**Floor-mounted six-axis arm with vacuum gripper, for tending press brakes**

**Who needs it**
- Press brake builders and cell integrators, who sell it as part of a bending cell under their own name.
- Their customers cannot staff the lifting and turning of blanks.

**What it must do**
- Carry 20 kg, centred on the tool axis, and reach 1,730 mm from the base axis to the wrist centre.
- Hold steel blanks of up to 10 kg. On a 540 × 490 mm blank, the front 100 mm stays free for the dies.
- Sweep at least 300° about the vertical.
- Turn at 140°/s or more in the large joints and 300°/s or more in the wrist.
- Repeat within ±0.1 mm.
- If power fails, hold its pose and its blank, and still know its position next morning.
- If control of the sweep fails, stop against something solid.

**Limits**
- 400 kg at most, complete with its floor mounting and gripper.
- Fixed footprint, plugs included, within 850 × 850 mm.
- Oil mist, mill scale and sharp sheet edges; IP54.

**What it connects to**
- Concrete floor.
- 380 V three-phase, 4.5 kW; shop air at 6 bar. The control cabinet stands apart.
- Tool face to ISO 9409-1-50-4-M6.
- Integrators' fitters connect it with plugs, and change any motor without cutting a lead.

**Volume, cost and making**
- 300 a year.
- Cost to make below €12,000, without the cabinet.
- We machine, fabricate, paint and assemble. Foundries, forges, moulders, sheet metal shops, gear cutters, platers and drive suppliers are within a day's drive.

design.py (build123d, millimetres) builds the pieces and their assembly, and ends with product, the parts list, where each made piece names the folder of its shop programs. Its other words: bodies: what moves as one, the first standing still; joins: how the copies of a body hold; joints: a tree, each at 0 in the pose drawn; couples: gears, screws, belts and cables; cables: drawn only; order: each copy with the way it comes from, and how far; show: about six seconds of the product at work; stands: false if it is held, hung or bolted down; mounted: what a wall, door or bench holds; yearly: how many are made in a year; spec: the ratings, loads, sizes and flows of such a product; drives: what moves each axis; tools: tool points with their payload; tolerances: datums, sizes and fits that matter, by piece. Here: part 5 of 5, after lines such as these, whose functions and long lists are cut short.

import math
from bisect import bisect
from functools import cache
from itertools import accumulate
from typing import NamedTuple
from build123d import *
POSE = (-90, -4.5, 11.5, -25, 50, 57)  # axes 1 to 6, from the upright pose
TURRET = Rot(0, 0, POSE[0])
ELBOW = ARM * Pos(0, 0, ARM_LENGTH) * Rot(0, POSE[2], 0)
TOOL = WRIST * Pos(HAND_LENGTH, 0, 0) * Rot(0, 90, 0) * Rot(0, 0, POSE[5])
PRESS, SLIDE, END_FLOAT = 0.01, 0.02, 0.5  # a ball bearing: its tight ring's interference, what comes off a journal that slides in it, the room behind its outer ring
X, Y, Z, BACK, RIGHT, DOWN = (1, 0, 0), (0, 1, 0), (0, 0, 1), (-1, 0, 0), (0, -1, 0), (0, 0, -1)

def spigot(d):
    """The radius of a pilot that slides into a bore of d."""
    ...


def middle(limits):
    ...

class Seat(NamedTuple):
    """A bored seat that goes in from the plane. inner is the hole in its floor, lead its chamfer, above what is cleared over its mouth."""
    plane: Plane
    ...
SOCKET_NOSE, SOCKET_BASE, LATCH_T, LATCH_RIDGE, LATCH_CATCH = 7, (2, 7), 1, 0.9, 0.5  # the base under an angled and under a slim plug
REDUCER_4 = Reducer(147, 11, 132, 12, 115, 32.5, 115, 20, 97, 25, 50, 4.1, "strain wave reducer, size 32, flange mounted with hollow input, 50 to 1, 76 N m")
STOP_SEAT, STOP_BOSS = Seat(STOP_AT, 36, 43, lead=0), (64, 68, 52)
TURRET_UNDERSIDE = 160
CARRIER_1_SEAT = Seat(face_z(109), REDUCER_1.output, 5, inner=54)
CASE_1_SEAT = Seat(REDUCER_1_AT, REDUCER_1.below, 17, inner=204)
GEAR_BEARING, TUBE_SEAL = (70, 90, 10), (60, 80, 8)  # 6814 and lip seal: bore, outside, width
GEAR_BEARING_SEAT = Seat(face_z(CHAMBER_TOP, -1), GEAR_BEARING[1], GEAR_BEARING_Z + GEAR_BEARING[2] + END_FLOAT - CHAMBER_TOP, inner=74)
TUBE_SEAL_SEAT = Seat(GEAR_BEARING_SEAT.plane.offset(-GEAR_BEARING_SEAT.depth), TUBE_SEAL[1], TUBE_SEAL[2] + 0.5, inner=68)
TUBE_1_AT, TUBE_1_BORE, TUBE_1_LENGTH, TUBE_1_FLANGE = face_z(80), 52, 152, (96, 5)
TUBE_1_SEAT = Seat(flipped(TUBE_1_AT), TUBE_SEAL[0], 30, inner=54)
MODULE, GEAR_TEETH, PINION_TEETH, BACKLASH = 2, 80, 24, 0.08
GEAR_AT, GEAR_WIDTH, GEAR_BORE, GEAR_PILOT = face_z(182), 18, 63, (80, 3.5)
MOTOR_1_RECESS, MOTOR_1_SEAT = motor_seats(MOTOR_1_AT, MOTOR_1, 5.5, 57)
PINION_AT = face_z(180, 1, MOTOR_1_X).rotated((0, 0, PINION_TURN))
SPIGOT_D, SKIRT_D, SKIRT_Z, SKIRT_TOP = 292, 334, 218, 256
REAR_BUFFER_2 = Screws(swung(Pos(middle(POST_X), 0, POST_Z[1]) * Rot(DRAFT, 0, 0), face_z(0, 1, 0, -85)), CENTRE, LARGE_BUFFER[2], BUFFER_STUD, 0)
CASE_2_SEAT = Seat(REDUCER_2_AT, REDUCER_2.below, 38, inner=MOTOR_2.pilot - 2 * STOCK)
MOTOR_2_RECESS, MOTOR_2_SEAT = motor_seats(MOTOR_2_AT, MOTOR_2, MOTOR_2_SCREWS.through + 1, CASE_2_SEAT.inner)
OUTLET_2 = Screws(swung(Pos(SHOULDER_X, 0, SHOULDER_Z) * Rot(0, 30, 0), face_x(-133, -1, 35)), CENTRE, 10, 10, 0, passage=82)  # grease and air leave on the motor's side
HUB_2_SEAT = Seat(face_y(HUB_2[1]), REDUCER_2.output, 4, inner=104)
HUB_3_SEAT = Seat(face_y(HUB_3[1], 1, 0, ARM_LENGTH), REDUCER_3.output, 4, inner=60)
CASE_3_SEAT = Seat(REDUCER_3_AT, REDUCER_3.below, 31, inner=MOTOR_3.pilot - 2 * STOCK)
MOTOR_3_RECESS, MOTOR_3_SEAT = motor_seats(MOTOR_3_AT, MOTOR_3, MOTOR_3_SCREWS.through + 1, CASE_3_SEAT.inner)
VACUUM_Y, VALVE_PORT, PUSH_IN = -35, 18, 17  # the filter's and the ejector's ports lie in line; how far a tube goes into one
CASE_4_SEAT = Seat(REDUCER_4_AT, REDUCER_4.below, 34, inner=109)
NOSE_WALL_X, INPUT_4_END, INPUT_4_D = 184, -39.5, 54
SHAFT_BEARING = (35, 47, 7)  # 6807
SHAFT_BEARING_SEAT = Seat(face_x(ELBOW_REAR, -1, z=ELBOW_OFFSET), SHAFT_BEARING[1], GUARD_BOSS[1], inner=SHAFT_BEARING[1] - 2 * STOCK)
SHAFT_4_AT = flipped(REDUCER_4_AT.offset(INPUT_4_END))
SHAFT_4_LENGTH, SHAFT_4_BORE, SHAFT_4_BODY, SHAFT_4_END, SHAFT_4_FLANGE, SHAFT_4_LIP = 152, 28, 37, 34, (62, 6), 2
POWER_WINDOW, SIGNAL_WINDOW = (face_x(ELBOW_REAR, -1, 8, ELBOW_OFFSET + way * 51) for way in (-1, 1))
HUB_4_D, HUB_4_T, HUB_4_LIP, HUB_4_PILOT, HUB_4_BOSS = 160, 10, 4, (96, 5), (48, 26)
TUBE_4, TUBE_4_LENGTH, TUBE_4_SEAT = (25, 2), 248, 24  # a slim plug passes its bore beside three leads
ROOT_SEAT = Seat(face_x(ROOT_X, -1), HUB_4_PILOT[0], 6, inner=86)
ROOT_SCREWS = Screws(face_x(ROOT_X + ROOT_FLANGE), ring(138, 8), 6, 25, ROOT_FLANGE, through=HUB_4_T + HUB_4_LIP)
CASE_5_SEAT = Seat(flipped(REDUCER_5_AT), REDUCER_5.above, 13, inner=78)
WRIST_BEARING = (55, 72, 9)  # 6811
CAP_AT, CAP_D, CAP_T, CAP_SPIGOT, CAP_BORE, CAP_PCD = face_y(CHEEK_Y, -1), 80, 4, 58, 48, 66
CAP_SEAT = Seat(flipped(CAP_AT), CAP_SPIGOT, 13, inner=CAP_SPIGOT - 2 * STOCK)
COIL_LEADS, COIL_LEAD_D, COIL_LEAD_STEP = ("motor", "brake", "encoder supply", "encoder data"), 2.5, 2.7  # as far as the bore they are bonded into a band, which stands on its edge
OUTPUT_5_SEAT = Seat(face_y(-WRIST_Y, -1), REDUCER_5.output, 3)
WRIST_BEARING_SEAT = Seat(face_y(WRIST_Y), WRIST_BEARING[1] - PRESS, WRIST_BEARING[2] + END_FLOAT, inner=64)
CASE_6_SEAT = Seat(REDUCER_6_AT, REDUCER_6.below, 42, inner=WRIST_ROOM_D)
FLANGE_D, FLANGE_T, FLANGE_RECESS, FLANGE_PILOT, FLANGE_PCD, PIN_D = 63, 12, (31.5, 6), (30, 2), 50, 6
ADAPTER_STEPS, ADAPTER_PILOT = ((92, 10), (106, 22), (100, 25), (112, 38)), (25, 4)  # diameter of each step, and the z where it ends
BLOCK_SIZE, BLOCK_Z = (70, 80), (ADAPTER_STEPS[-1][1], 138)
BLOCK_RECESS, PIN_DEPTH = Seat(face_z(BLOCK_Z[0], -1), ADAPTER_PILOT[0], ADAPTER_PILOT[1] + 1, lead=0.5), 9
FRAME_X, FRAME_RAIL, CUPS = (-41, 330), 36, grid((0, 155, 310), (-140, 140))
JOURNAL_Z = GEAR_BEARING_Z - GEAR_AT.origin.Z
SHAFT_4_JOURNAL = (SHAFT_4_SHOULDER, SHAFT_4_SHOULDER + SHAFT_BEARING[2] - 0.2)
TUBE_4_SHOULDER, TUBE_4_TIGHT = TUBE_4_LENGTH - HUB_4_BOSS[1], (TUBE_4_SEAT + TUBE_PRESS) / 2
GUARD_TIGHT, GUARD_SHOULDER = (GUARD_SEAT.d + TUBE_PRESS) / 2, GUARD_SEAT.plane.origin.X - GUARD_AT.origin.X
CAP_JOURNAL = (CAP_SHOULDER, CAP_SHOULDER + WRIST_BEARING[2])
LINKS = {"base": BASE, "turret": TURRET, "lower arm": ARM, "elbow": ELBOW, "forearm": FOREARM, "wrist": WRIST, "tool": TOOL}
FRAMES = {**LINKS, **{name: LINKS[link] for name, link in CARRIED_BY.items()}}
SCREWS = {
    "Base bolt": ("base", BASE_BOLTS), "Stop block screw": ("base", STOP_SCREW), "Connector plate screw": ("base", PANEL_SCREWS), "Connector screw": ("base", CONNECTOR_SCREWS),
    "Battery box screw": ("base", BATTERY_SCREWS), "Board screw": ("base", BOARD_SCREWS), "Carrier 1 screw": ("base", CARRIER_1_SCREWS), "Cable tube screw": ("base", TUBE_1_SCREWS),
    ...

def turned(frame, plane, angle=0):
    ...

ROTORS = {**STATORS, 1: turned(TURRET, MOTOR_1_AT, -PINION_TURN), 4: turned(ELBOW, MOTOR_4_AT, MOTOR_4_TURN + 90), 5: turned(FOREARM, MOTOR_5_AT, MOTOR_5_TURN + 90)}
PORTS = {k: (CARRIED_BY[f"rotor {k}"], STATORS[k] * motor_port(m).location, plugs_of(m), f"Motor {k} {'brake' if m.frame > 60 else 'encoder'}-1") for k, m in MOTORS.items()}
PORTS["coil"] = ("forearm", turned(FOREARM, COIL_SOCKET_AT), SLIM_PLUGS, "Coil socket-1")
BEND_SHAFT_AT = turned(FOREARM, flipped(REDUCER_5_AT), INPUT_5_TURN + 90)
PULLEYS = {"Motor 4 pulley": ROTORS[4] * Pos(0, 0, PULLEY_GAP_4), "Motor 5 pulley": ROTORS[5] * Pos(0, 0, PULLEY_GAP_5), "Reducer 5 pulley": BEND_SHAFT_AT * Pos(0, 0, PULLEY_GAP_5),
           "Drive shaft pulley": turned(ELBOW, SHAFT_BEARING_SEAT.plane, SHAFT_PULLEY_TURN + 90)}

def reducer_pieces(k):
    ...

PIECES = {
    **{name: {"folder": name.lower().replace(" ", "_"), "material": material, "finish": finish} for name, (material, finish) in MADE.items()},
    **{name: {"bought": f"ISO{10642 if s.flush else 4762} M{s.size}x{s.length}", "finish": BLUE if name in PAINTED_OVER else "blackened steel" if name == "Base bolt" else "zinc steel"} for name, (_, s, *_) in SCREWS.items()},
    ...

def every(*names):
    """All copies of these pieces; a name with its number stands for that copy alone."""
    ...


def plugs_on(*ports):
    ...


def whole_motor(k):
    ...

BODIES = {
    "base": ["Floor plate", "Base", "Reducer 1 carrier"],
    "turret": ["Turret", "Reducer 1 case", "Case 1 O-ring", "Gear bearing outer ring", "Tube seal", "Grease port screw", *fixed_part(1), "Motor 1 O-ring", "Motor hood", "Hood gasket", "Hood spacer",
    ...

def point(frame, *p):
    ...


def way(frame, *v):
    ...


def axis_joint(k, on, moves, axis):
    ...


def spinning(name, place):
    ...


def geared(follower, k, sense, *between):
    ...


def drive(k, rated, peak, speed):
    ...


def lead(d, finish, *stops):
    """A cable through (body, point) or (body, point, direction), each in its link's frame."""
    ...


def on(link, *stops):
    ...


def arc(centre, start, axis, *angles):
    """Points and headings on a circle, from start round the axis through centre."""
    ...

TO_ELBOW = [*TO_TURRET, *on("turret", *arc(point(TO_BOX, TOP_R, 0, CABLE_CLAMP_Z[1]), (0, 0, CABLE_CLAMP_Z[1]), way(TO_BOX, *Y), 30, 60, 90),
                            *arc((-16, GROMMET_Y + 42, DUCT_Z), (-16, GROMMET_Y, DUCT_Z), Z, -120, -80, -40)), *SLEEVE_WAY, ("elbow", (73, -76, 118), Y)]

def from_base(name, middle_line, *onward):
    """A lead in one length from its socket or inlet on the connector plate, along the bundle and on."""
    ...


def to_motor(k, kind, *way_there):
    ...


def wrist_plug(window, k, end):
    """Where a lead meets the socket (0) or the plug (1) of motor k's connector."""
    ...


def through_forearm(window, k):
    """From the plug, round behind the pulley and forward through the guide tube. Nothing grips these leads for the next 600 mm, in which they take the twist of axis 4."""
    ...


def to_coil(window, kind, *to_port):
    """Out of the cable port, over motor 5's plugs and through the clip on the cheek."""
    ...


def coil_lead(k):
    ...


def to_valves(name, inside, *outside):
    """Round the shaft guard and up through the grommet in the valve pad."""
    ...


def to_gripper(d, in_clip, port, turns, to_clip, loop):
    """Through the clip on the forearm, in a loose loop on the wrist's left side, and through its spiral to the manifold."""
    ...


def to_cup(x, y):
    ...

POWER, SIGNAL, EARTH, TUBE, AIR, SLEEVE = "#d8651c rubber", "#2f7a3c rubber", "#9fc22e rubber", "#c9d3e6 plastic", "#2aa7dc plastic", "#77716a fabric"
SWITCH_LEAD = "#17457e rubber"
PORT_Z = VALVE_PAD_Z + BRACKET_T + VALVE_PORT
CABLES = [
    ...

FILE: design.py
    from_base("signal 6", TO_ELBOW, *on("elbow", (90, -11, 141), (112, 24, 170), (113, 27, 218), wrist_plug(SIGNAL_WINDOW, 6, 0))),
    lead(5, POWER, *through_forearm(POWER_WINDOW, 5), *to_motor(5, 0, (-290, 20, -6), (-215, 48, -6))),
    lead(5, SIGNAL, *through_forearm(SIGNAL_WINDOW, 5), *to_motor(5, 1, (-290, 20, 7), (-215, 48, 7))),
    lead(5, POWER, *to_coil(POWER_WINDOW, 0, (-295, 27, -14), (-212, 48, -16), (-172, 65, -10))),
    lead(5, SIGNAL, *to_coil(SIGNAL_WINDOW, 1, (-295, 27, 14), (-212, 48, 16), (-172, 65, 10))),
    *[coil_lead(k) for k in range(len(COIL_LEADS))],
    to_valves("air", [(74, -38, 163), (84, -31, 196), (94, -11, 223)], (93, -10, 335), (50, 8, 338), (62, 39, 303), ((122, 34, PORT_Z), X)),
    to_valves("blow-off air", [(91, -38, 168), (108, -20, 227)], (120, -8, 313), (143, -13, 320), (165, -5, 311), ((172, 19, PORT_Z), Y)),
    to_valves("valves", [(85, -35, 162), (93, -29, 193), (103, -10, 231)], (100, 2, 336), (128, 21, 362), ((146, 34, 340), DOWN)),
    # the vacuum switch's lead hangs its spare length over the elbow's right side
    lead(4, SWITCH_LEAD, *on("elbow", ((49, -22, 330), (0.3, 1, 0)), (72, -8, 322), (90, -32, 310), (97, -68, 294), (171, -74, 266), (193, -95, 224), (216, -96, 208), (239, -83, 237), (225, -65, 282),
                             (211, -20, 317), ((208, 19, 324), Y))),
    lead(8, TUBE, *on("elbow", *arc((222, (34 + VACUUM_Y) / 2, PORT_Z), (222, 34, PORT_Z), DOWN, 0, 45, 90, 135, 180), ((191, VACUUM_Y, PORT_Z), BACK))),
    lead(8, TUBE, *on("elbow", ((95 + PUSH_IN, VACUUM_Y, PORT_Z), BACK), ((74 - PUSH_IN, VACUUM_Y, PORT_Z), BACK))),
    to_gripper(12, -4, 8, 2.5, on("elbow", ((28, VACUUM_Y - 21, PORT_Z), RIGHT), (64, -110, 293), (171, -115, 249), (269, -79, 311), (349, -45, 339), (446, 1, 296)),
               [(-158, 72, 80), (-72, 188, 72), (5, 132, 13), (106, -74, -14)]),
    to_gripper(8, 6, -8, 3.5, [*on("elbow", ((198, 34, 329), Z), (228, 34, 386), (285, 56, 339), (259, 63, 242)), *on("forearm", (-450, 80, 11), (-346, 34, 49))],
               [(-163, 90, 102), (-65, 178, 64), (24, 153, -35), (120, -55, -25)]),
    *[to_cup(x, y) for x, y in CUPS],
]


# ================================================================ order of assembly
def put(names, link=None, towards=None, travel=0):
    step = {"put": every(*([names] if isinstance(names, str) else names))}
    frame = LINKS.get(link, link) if isinstance(link, str) else link
    return {**step, "from": way(frame, *towards), "travel": travel} if towards else step


def moved_in(copy, link, *moves):
    return {"put": [copy], "path": [[round(c, 3) for c in (LINKS[link] * Pos(*v)).position - LINKS[link].position] for v in moves]}


def screw_in(name, travel=0):
    """One step for each face that these screws go into."""
    link, *joints = SCREWS[name]
    copies, steps = every(name), []
    for s in joints:
        steps.append(put(copies[:len(s.points)], FRAMES[link], tuple(s.plane.z_dir), s.length + s.sink + 10 + travel))
        copies = copies[len(s.points):]
    return steps


def plug_in(k):
    return put(plugs_on(k), PORTS[k][1], Z, SOCKET_NOSE + 3)


def group(name, *steps):
    return {"group": name, "steps": [s for step in steps for s in (step if isinstance(step, list) else [step])]}


def reducer(k):
    # the input gears and wave generator 6 go in here with their reducers; the shop first fits each to its motor's shaft
    return list(reducer_pieces(k))


def belt_on(name):
    # the belt is hooked over one pulley and slides on with the other, then the motor plate is pushed out in its slots
    return {"put": every(name), "in_place": "threaded"}


ORDER = group(
    "robot",
    group("reducer 1", put(reducer(1)), put("Case 1 O-ring", "base", Z, 40), put("Centre gear", "base", Z, 20), screw_in("Centre gear screw"),
          put(["Gear bearing inner ring", "Gear bearing outer ring"], "base", Z, 20)),
    group("cable tube", put("Cable tube"), put("Tube O-ring", "base", Z, 150), put("Tube bush", "base", DOWN, 20)),
    group("base", put("Base"), put("Drain plug", "base", X, 20), put("Stop block", "base", Z, 50), screw_in("Stop block screw", 60),
          put(["Large buffer stud-1", "Large buffer-1"], "base", RIGHT, 15), put(["Large buffer stud-2", "Large buffer-2"], "base", Y, 15)),
    # the harness is fed up through the tube, small plugs first, and looped and clamped while the base's underside is still open
    group("pedestal", put("Turret"), put("Tube seal", "base", DOWN, 80), put("@reducer 1", "base", DOWN, 70),
          screw_in("Reducer 1 screw"), put("Carrier 1 O-ring", "base", DOWN, 10), put("@base", "base", DOWN, 130), screw_in("Carrier 1 screw", 60), put("@cable tube", "base", DOWN, 230),
          screw_in("Cable tube screw", 60), put("Harness clamp-3", "base", DOWN, 70), screw_in("Base clamp screw", 60)),
    put("Floor anchor"), put("Floor plate", "base", Z, 60), put("Anchor washer", "base", Z, 40), put("Anchor nut", "base", Z, 40), put("Base dowel", "base", Z, 30),
    put("@pedestal", "base", Z, 60), screw_in("Base bolt"), put("Lifting eye", "base", Z, 30),
    put("Grease port screw", "turret", Z, 110), put(["Buffer stud-1", "Buffer-1"], "turret", X, 20), put(["Large buffer stud-3", "Large buffer-3"], turned(TURRET, REAR_BUFFER_2.plane), Z, 15),
    put("Cable clamp spacer", "turret", Z, 100), moved_in("Cable clamp-1", "turret", (-60, 0, 0), (0, 0, 100)), screw_in("Cable clamp screw", 80),
    group("motor 1", put(whole_motor(1)), put("Motor 1 O-ring", "turret", DOWN, 60), put("Pinion", "turret", DOWN, 50), put("Pinion set screw", turned(TURRET, PINION_AT), X, 15)),
    put("@motor 1", "turret", Z, 160), screw_in("Motor 1 screw", 140), plug_in(1),
    group("reducer 2", put(reducer(2)), put("Case 2 O-ring", "turret", Y, 60)), put("@reducer 2", "turret", RIGHT, 80), screw_in("Reducer 2 screw"),
    group("motor 2", put(whole_motor(2)), put("Motor 2 O-ring", "turret", RIGHT, 60)), put("@motor 2", "turret", Y, 100), screw_in("Motor 2 screw", 170), screw_in("Input gear 2 screw", 20), plug_in(2),
    put("Carrier 2 O-ring", "turret", RIGHT, 10), put("Lower arm", "turret", RIGHT, 30), screw_in("Carrier 2 screw", 40), put(["Buffer stud-3", "Buffer-3"], "lower arm", BACK, 15),
    put(["Harness clamp-1", "Harness clamp-2"], "lower arm", RIGHT, 110), screw_in("Harness clamp screw", 90),
    group("reducer 3", put(reducer(3)), put("Case 3 O-ring", "elbow", Y, 50)),
    group("motor 3", put(whole_motor(3)), put("Motor 3 O-ring", "elbow", RIGHT, 50)),
    group("reducer 4", put(reducer(4)), put("Drive shaft", "elbow", BACK, 15), screw_in("Drive shaft screw")),
    group("motor 4", put(whole_motor(4)), put("Roll motor plate", "elbow", BACK, 40), screw_in("Motor 4 screw", 100), put("Pulley-1", "elbow", BACK, 35), put("Pulley set screw-1", PULLEYS["Motor 4 pulley"], X, 12),
          plug_in(4)),
    group("elbow", put("Elbow housing"), put(["Buffer stud-2", "Buffer-2"], "elbow", DOWN, 15), put("Shaft guard", "elbow", X, 180), put("@reducer 3", "elbow", RIGHT, 80), screw_in("Reducer 3 screw", 10),
          put("@motor 3", "elbow", Y, 120), screw_in("Motor 3 screw", 120), screw_in("Input gear 3 screw", 20), put("Carrier 3 O-ring", "elbow", RIGHT, 10)),
    put("@elbow", "elbow", Y, 60), screw_in("Carrier 3 screw", 30), put(["Grease plug-1", "Grease plug-2"], "lower arm", RIGHT, 60),
    put("Grease plug-3", turned(TURRET, OUTLET_2.plane), Z, 20), put("Grease plug-4", "elbow", BACK, 20),
    # the harness is drawn through the arm and into the elbow while its nose and its three windows are open; the split grommets and the gland close round it
    put("Harness grommet", "turret", RIGHT, 70), put("Sleeve fitting", "elbow", RIGHT, 40), screw_in("Sleeve fitting screw"), plug_in(3),
    *[step for kind, grommet in zip(("power", "signal"), every("Wrist grommet")) for step in (put(grommet, "elbow", BACK, 30), put(f"Wrist {kind} connector", "elbow", BACK, 90))],
    # reducer 4's screws are tightened last, with the drive shaft turning freely in its bearing
    put("@reducer 4", "elbow", X, 220), screw_in("Reducer 4 screw", 10),
    put(["Shaft bearing inner ring", "Shaft bearing outer ring"], "elbow", BACK, 45), put("@motor 4", "elbow", BACK, 150), screw_in("Roll plate screw"),
    put("Drive shaft pulley", "elbow", BACK, 40), put("Pulley clamp screw", PULLEYS["Drive shaft pulley"], Y, 40), belt_on("Roll belt"),
    group("hub", put("Forearm hub"), put("Guide tube", "forearm", BACK, 40)),
    # the four finished leads of the wrist are fed through the guide tube from behind, slim plugs first, and on through the forearm to its cable port
    put("@hub", "forearm", X, 240), screw_in("Forearm hub screw"), put("Forearm", "forearm", X, 30),

    *[moved_in(copy, "forearm", (32, 0, 0), (0, u, v)) for copy, (u, v) in zip(every("Forearm screw"), ROOT_SCREWS.points)],
    group("wrist", put("Wrist housing"), put(["Wrist bearing inner ring", "Wrist bearing outer ring"], "wrist", Y, 20)),
    # the screws of reducer 5 and of the wrist housing are tightened last, with the bearing cap in and the wrist turning freely
    put("@wrist", "forearm", X, 160), put(reducer(5), "forearm", RIGHT, 30), screw_in("Reducer 5 screw"), screw_in("Wrist housing screw", 80), put("Bearing cap", "forearm", Y, 35), screw_in("Bearing cap screw"),
    group("motor 5", put(whole_motor(5)), put("Bend motor plate", "forearm", RIGHT, 40), screw_in("Motor 5 screw", 100), put("Pulley-2", "forearm", RIGHT, 35), put("Pulley set screw-2", PULLEYS["Motor 5 pulley"], X, 12)),
    put("@motor 5", "forearm", RIGHT, 130), screw_in("Bend plate screw"), put("Pulley-3", "forearm", RIGHT, 35), put("Pulley set screw-3", PULLEYS["Reducer 5 pulley"], X, 12), belt_on("Bend belt"), plug_in(5),
    # the coil is laid in its cup, and its plugs go through the bearing cap and out of the empty wrist's rear; drive 6 goes in beside its leads and is plugged in from behind
    put("Coil socket", "forearm", Y, 20), screw_in("Coil socket screw"), plug_in("coil"),
    group("drive 6", put(reducer(6)), put("Motor 6 O-ring", "wrist", BACK, 10), put(whole_motor(6), "wrist", BACK, 40), screw_in("Motor 6 screw", 90), screw_in("Wave generator screw", 20)),
    put("@drive 6", "wrist", X, 160), screw_in("Reducer 6 screw"), plug_in(6), {"put": every("Motor 6 cable tie"), "in_place": "tied"}, moved_in("Wrist cap-1", "wrist", (-25, 0, 0), (0, 0, 120)), screw_in("Wrist cap screw"),
    put("Flange O-ring", "tool", Z, 10), put("Tool flange", "tool", Z, 15), screw_in("Tool flange screw"),
    put("Lead clip", "forearm", Y, 20), screw_in("Lead clip screw"), put("Tube clip", "forearm", Z, 20), screw_in("Tube clip screw"),
    put("Box gasket", "turret", RIGHT, 20), put("Box cover", "turret", RIGHT, 20), screw_in("Box cover screw"),
    put("Hood gasket", "turret", Z, 85), put("Hood spacer", "turret", Z, 10), moved_in("Motor hood-1", "turret", (0, 0, 85), (-120, 0, 0)), screw_in("Hood screw"),
    put("Shoulder motor cover", "turret", Y, 190), screw_in("Shoulder cover screw"), put("Elbow motor cover", "elbow", Y, 100), screw_in("Elbow motor cover screw"),
    put("Elbow cover", "elbow", BACK, 60), screw_in("Elbow cover screw"), put("Belt cover", "forearm", RIGHT, 45), screw_in("Belt cover screw"),
    put("Cable cover", "forearm", Y, 35), screw_in("Cable cover screw"),
    group("connector plate", put("Connector plate"), *[put([f"{kind} socket", f"{kind} socket lever"], "base", BACK, 30) for kind in ("Power", "Signal")], screw_in("Connector screw", 40),
          put("Air inlet", "base", BACK, 20), put("Air inlet nut", "base", X, 20), put("Battery box", "base", BACK, 20), screw_in("Battery box screw"), put("Board standoff", "base", X, 15), put("Battery board", "base", X, 15), screw_in("Board screw")),
    # the plate is wired 200 behind the base, on the service loop
    put("Earth terminal", "base", BACK, 120), put("Earth washer", "base", BACK, 120), screw_in("Earth screw", 100),
    put("Connector gasket", "base", BACK, 20), put("@connector plate", "base", BACK, 200), screw_in("Connector plate screw"), put(["Power plug", "Signal plug"], "base", BACK, 40),
    put("Valve bracket", "elbow", Z, 20), screw_in("Valve bracket screw, thread lock"), put("Lead grommet", "elbow", Z, 20),
    # the filter and the ejector are pushed onto their link on the bench, and go on as a pair
    put(["Vacuum filter", "Vacuum ejector", "Solenoid valve"], "elbow", Z, 20), screw_in("Valve screw", 40),
    put(["Vacuum switch", "Vacuum switch display"], "elbow", Z, 20),
    put("Tool pin-1", "tool", Z, 15), put("Tool adapter", "tool", Z, 20), screw_in("Adapter screw"), put("Tool pin-2", "tool", Z, 15),
    group("gripper", put("Gripper block"), put("Truss-1", "tool", BACK, 20), put("Truss-2", "tool", X, 20), screw_in("Truss screw, thread lock"), screw_in("Truss ring screw"), put("Tie", "tool", Z, 30), screw_in("Tie screw"),
          put("Cup frame", "tool", Z, 20), screw_in("Cup frame screw"), *[put([f"Cup stem-{k + 1}", f"Suction cup-{k + 1}"], "tool", Z, 40) for k in range(len(CUPS))], put("Stem nut", "tool", DOWN, 25),
          put("Vacuum manifold", "tool", DOWN, 20), screw_in("Manifold screw")),
    put("@gripper", "tool", Z, 20), screw_in("Gripper block screw"), put("Sheet blank", "tool", Z, 20),
)["steps"]


def posed(seconds, *angles):
    """A move to these angles of axes 1 to 6, from the upright pose."""
    return {"move": {f"axis {k + 1}": a - p for k, (a, p) in enumerate(zip(angles, POSE))}, "seconds": seconds}


def held(d, z, size, ra=1.6):
    """A diameter of a turned piece, about its own z."""
    return {"at": [0, 0, z], "d": round(d, 3), "size": size, "ra": ra}


def pilot(d, z, **more):
    """A pilot is drawn with its play; with js7 on that, it is about f7."""
    return held(2 * spigot(d), z, "js7", **more)


def seated(seat, size="H7", **more):
    return {"at": point(seat.plane.location, 0, 0, -seat.depth / 2), "d": seat.d, "size": size, "ra": 1.6, **more}


def datums(seat, face=0):
    """The face that a seat is sunk from, or its floor, and the seat's wall."""
    return [point(seat.plane.location, face or seat.d / 2 - 2, 0, 0 if face else -seat.depth), point(seat.plane.location, seat.d / 2, 0, -seat.depth / 2)]


def limits(*features, **more):
    return {"general": "ISO 2768-mK", "features": [seated(f) if isinstance(f, Seat) else f for f in features], **more}


# A tight seat or journal is drawn at its interference and a sliding journal at its play: with js6 on that, a journal is k6 or g6.
IN_LINE, IN_LINE_DEEP, IN_LINE_FORK = 0.02, 0.03, 0.06  # the second for the seat that is bored 150 down the elbow's nose, the third for the one that is bored across the fork
TOLERANCES = {
    "Base": limits(CARRIER_1_SEAT, TUBE_1_SEAT, seated(STOP_SEAT, "H8")),
    # motor 1's pilot and the gear's bearing seat are placed from the reducer's face and pilot: the gear centres hold within 0.05, the backlash between 0.12 and 0.20
    "Turret": limits(CASE_1_SEAT, seated(GEAR_BEARING_SEAT, position=0.04), seated(MOTOR_1_SEAT, position=0.06), seated(TUBE_SEAL_SEAT, "H8"), CASE_2_SEAT, MOTOR_2_SEAT,
                     datums=[[SPIGOT_D / 2 - 10, 0, TURRET_UNDERSIDE], [CASE_1_SEAT.d / 2, 0, TURRET_UNDERSIDE + CASE_1_SEAT.depth / 2]]),
    "Lower arm": limits(HUB_2_SEAT, HUB_3_SEAT), "Gripper block": limits(BLOCK_RECESS), "Stop block": limits(pilot(STOP_SEAT.d, -10)),
    # the thin bearings of axes 4 and 5 run in line with their reducers' own: each seat is placed from the reducer's face and pilot
    "Elbow housing": limits(CASE_3_SEAT, MOTOR_3_SEAT, CASE_4_SEAT, seated(SHAFT_BEARING_SEAT, position=IN_LINE_DEEP), datums=datums(CASE_4_SEAT, CASE_4_SEAT.d / 2 + 3)),
    "Forearm": limits(ROOT_SEAT, CASE_5_SEAT, seated(CAP_SEAT, position=IN_LINE_FORK), datums=datums(CASE_5_SEAT, CASE_5_SEAT.d / 2 + 3)),
    "Wrist housing": limits(CASE_6_SEAT, OUTPUT_5_SEAT, seated(WRIST_BEARING_SEAT, "JS7", position=IN_LINE), datums=datums(OUTPUT_5_SEAT)),
    "Cable tube": limits(pilot(TUBE_SEAL[0], TUBE_1_LENGTH - 15, ra=0.4)), "Centre gear": limits(held(GEAR_BEARING[0] + PRESS, JOURNAL_Z + 4, "js6", 0.8), held(GEAR_PILOT[0], 2, "H7", 0.8)),
    "Drive shaft": limits({**held(SHAFT_BEARING[0] + PRESS, middle(SHAFT_4_JOURNAL), "js6", 0.8), "position": IN_LINE}, pilot(SHAFT_4_END, SHAFT_4_LENGTH - 8), held(INPUT_4_D, -0.8, "H7"),
                          datums=[[INPUT_4_D / 2 - 1, 0, 0], [INPUT_4_D / 2, 0, -0.8]]),
    "Shaft guard": limits(held(2 * GUARD_TIGHT, 8, "js7")), "Guide tube": limits(held(2 * TUBE_4_TIGHT, TUBE_4_SHOULDER + 10, "js7")),
    "Forearm hub": limits(held(REDUCER_4.output, -2, "H7"), pilot(HUB_4_PILOT[0], HUB_4_T + 2), held(TUBE_4_SEAT, HUB_4_T, "H7")),
    "Bearing cap": limits({**held(WRIST_BEARING[0] - SLIDE, middle(CAP_JOURNAL), "js6", 0.8), "position": IN_LINE}, pilot(CAP_SPIGOT, 6), datums=[[CAP_D / 2 - 2, 0, 0], [spigot(CAP_SPIGOT), 0, 6]]),
    "Tool flange": limits(held(FLANGE_RECESS[0], -3, "H7"), held(FLANGE_D, -6, "h8"), pilot(FLANGE_PILOT[0], -FLANGE_T - 0.8)),
    "Tool adapter": limits(pilot(FLANGE_RECESS[0], -2), pilot(ADAPTER_PILOT[0], BLOCK_Z[0] + 2)),
}

product = {
    "name": "Six-axis press brake tending robot arm",
    "yearly": 300,
    "pieces": PIECES,
    "bodies": {name: every(*members, *(s for s, (link, *_) in SCREWS.items() if link == name)) for name, members in BODIES.items()},
    # the dowels are m6 in H7 holes, drawn at their nominal size, and the plugs are held by levers that swing over their pegs
    "joins": [["Base dowel-1", "Floor plate-1", "press"], ["Base dowel-2", "Floor plate-1", "press"], ["Tool pin-1", "Tool flange-1", "press"], ["Tool pin-2", "Tool adapter-1", "press"],
              ["Tube seal-1", "Turret-1", "press"], ["Gear bearing inner ring-1", "Centre gear-1", "press"], ["Shaft bearing inner ring-1", "Drive shaft-1", "press"],
              ["Wrist bearing outer ring-1", "Wrist housing-1", "press"], ["Guide tube-1", "Forearm hub-1", "press"], ["Shaft guard-1", "Elbow housing-1", "press"],
              ["Drive shaft pulley-1", "Drive shaft-1", "clamp"], ["Tube bush-1", "Cable tube-1", "press"], ["Lead grommet-1", "Elbow housing-1", "press"],
              *[[grommet, copy, "press"] for grommet, kind in zip(every("Wrist grommet"), ("power", "signal")) for copy in every("Elbow housing", f"Wrist {kind} connector")],
              ["Motor 6 cable tie-1", "Motor 6 encoder-1", "tie"], ["Power plug-1", "Power socket lever-1", "snap"], ["Signal plug-1", "Signal socket lever-1", "snap"],
              *[[copy, port[3], "snap"] for k, port in PORTS.items() for copy in plugs_on(k)]],
    "joints": [axis_joint(1, "base", "turret", Z), axis_joint(2, "turret", "lower arm", Y), axis_joint(3, "lower arm", "elbow", Y), axis_joint(4, "elbow", "forearm", X),
               axis_joint(5, "forearm", "wrist", Y), axis_joint(6, "wrist", "tool", Z), spinning("centre gear", turned(TURRET, GEAR_AT)), spinning("roll shaft", turned(ELBOW, SHAFT_4_AT)),
               spinning("bend shaft", BEND_SHAFT_AT), *[spinning(f"rotor {k}", place) for k, place in ROTORS.items()]],
    "couples": [geared("centre gear", 1, -1, "Reducer 1 input gear", "Reducer 1 carrier"),
                {"follows": "rotor 1", "drive": "centre gear", "ratio": GEAR_TEETH / PINION_TEETH, "between": ["Pinion-1", "Centre gear-1"]},
                geared("rotor 2", 2, -1, "Reducer 2 input gear", "Reducer 2 carrier"), geared("rotor 3", 3, 1, "Reducer 3 input gear", "Reducer 3 carrier"),
                geared("roll shaft", 4, 1, "Reducer 4 wave generator", "Reducer 4 output"), {"follows": "rotor 4", "drive": "roll shaft", "between": ["Pulley-1", "Drive shaft pulley-1"], "belt": "Roll belt-1"},
                geared("bend shaft", 5, 1, "Reducer 5 wave generator", "Reducer 5 output"), {"follows": "rotor 5", "drive": "bend shaft", "between": ["Pulley-2", "Pulley-3"], "belt": "Bend belt-1"},
                geared("rotor 6", 6, -1, "Reducer 6 wave generator", "Reducer 6 output")],
    "drives": [drive(1, 930, 2400, 160), drive(2, 1225, 3000, 160), drive(3, 490, 1200, 175), drive(4, 72, 200, 330), drive(5, 63, 137, 330), drive(6, 22, 56, 500)],
    "tools": [{"on": "Tool flange-1", "at": point(TOOL, 0, 0, 0), "payload_kg": 20}],
    "tolerances": TOLERANCES,
    "cables": CABLES,
    "order": ORDER,
    "show": [posed(1.0, -60, 0, 10, 0, 80, 120), posed(1.0, 0, 8, 14, 0, 68, 180), posed(0.6, 0, 26, -6, 0, 70, 180), posed(0.7, 0, 32, -28, 0, 121, 180), posed(0.7, 0, 8, 5, 0, 77, 180),
             posed(1.2, 85, 40, 22, 0, 28, 90), posed(1.6, *POSE)],
    "stands": False,
    "mounted": every("Floor plate", "Floor anchor"),
    "spec": {"grams": 361000, "volts": 380, "watts": 4500, "ip": 54},
}
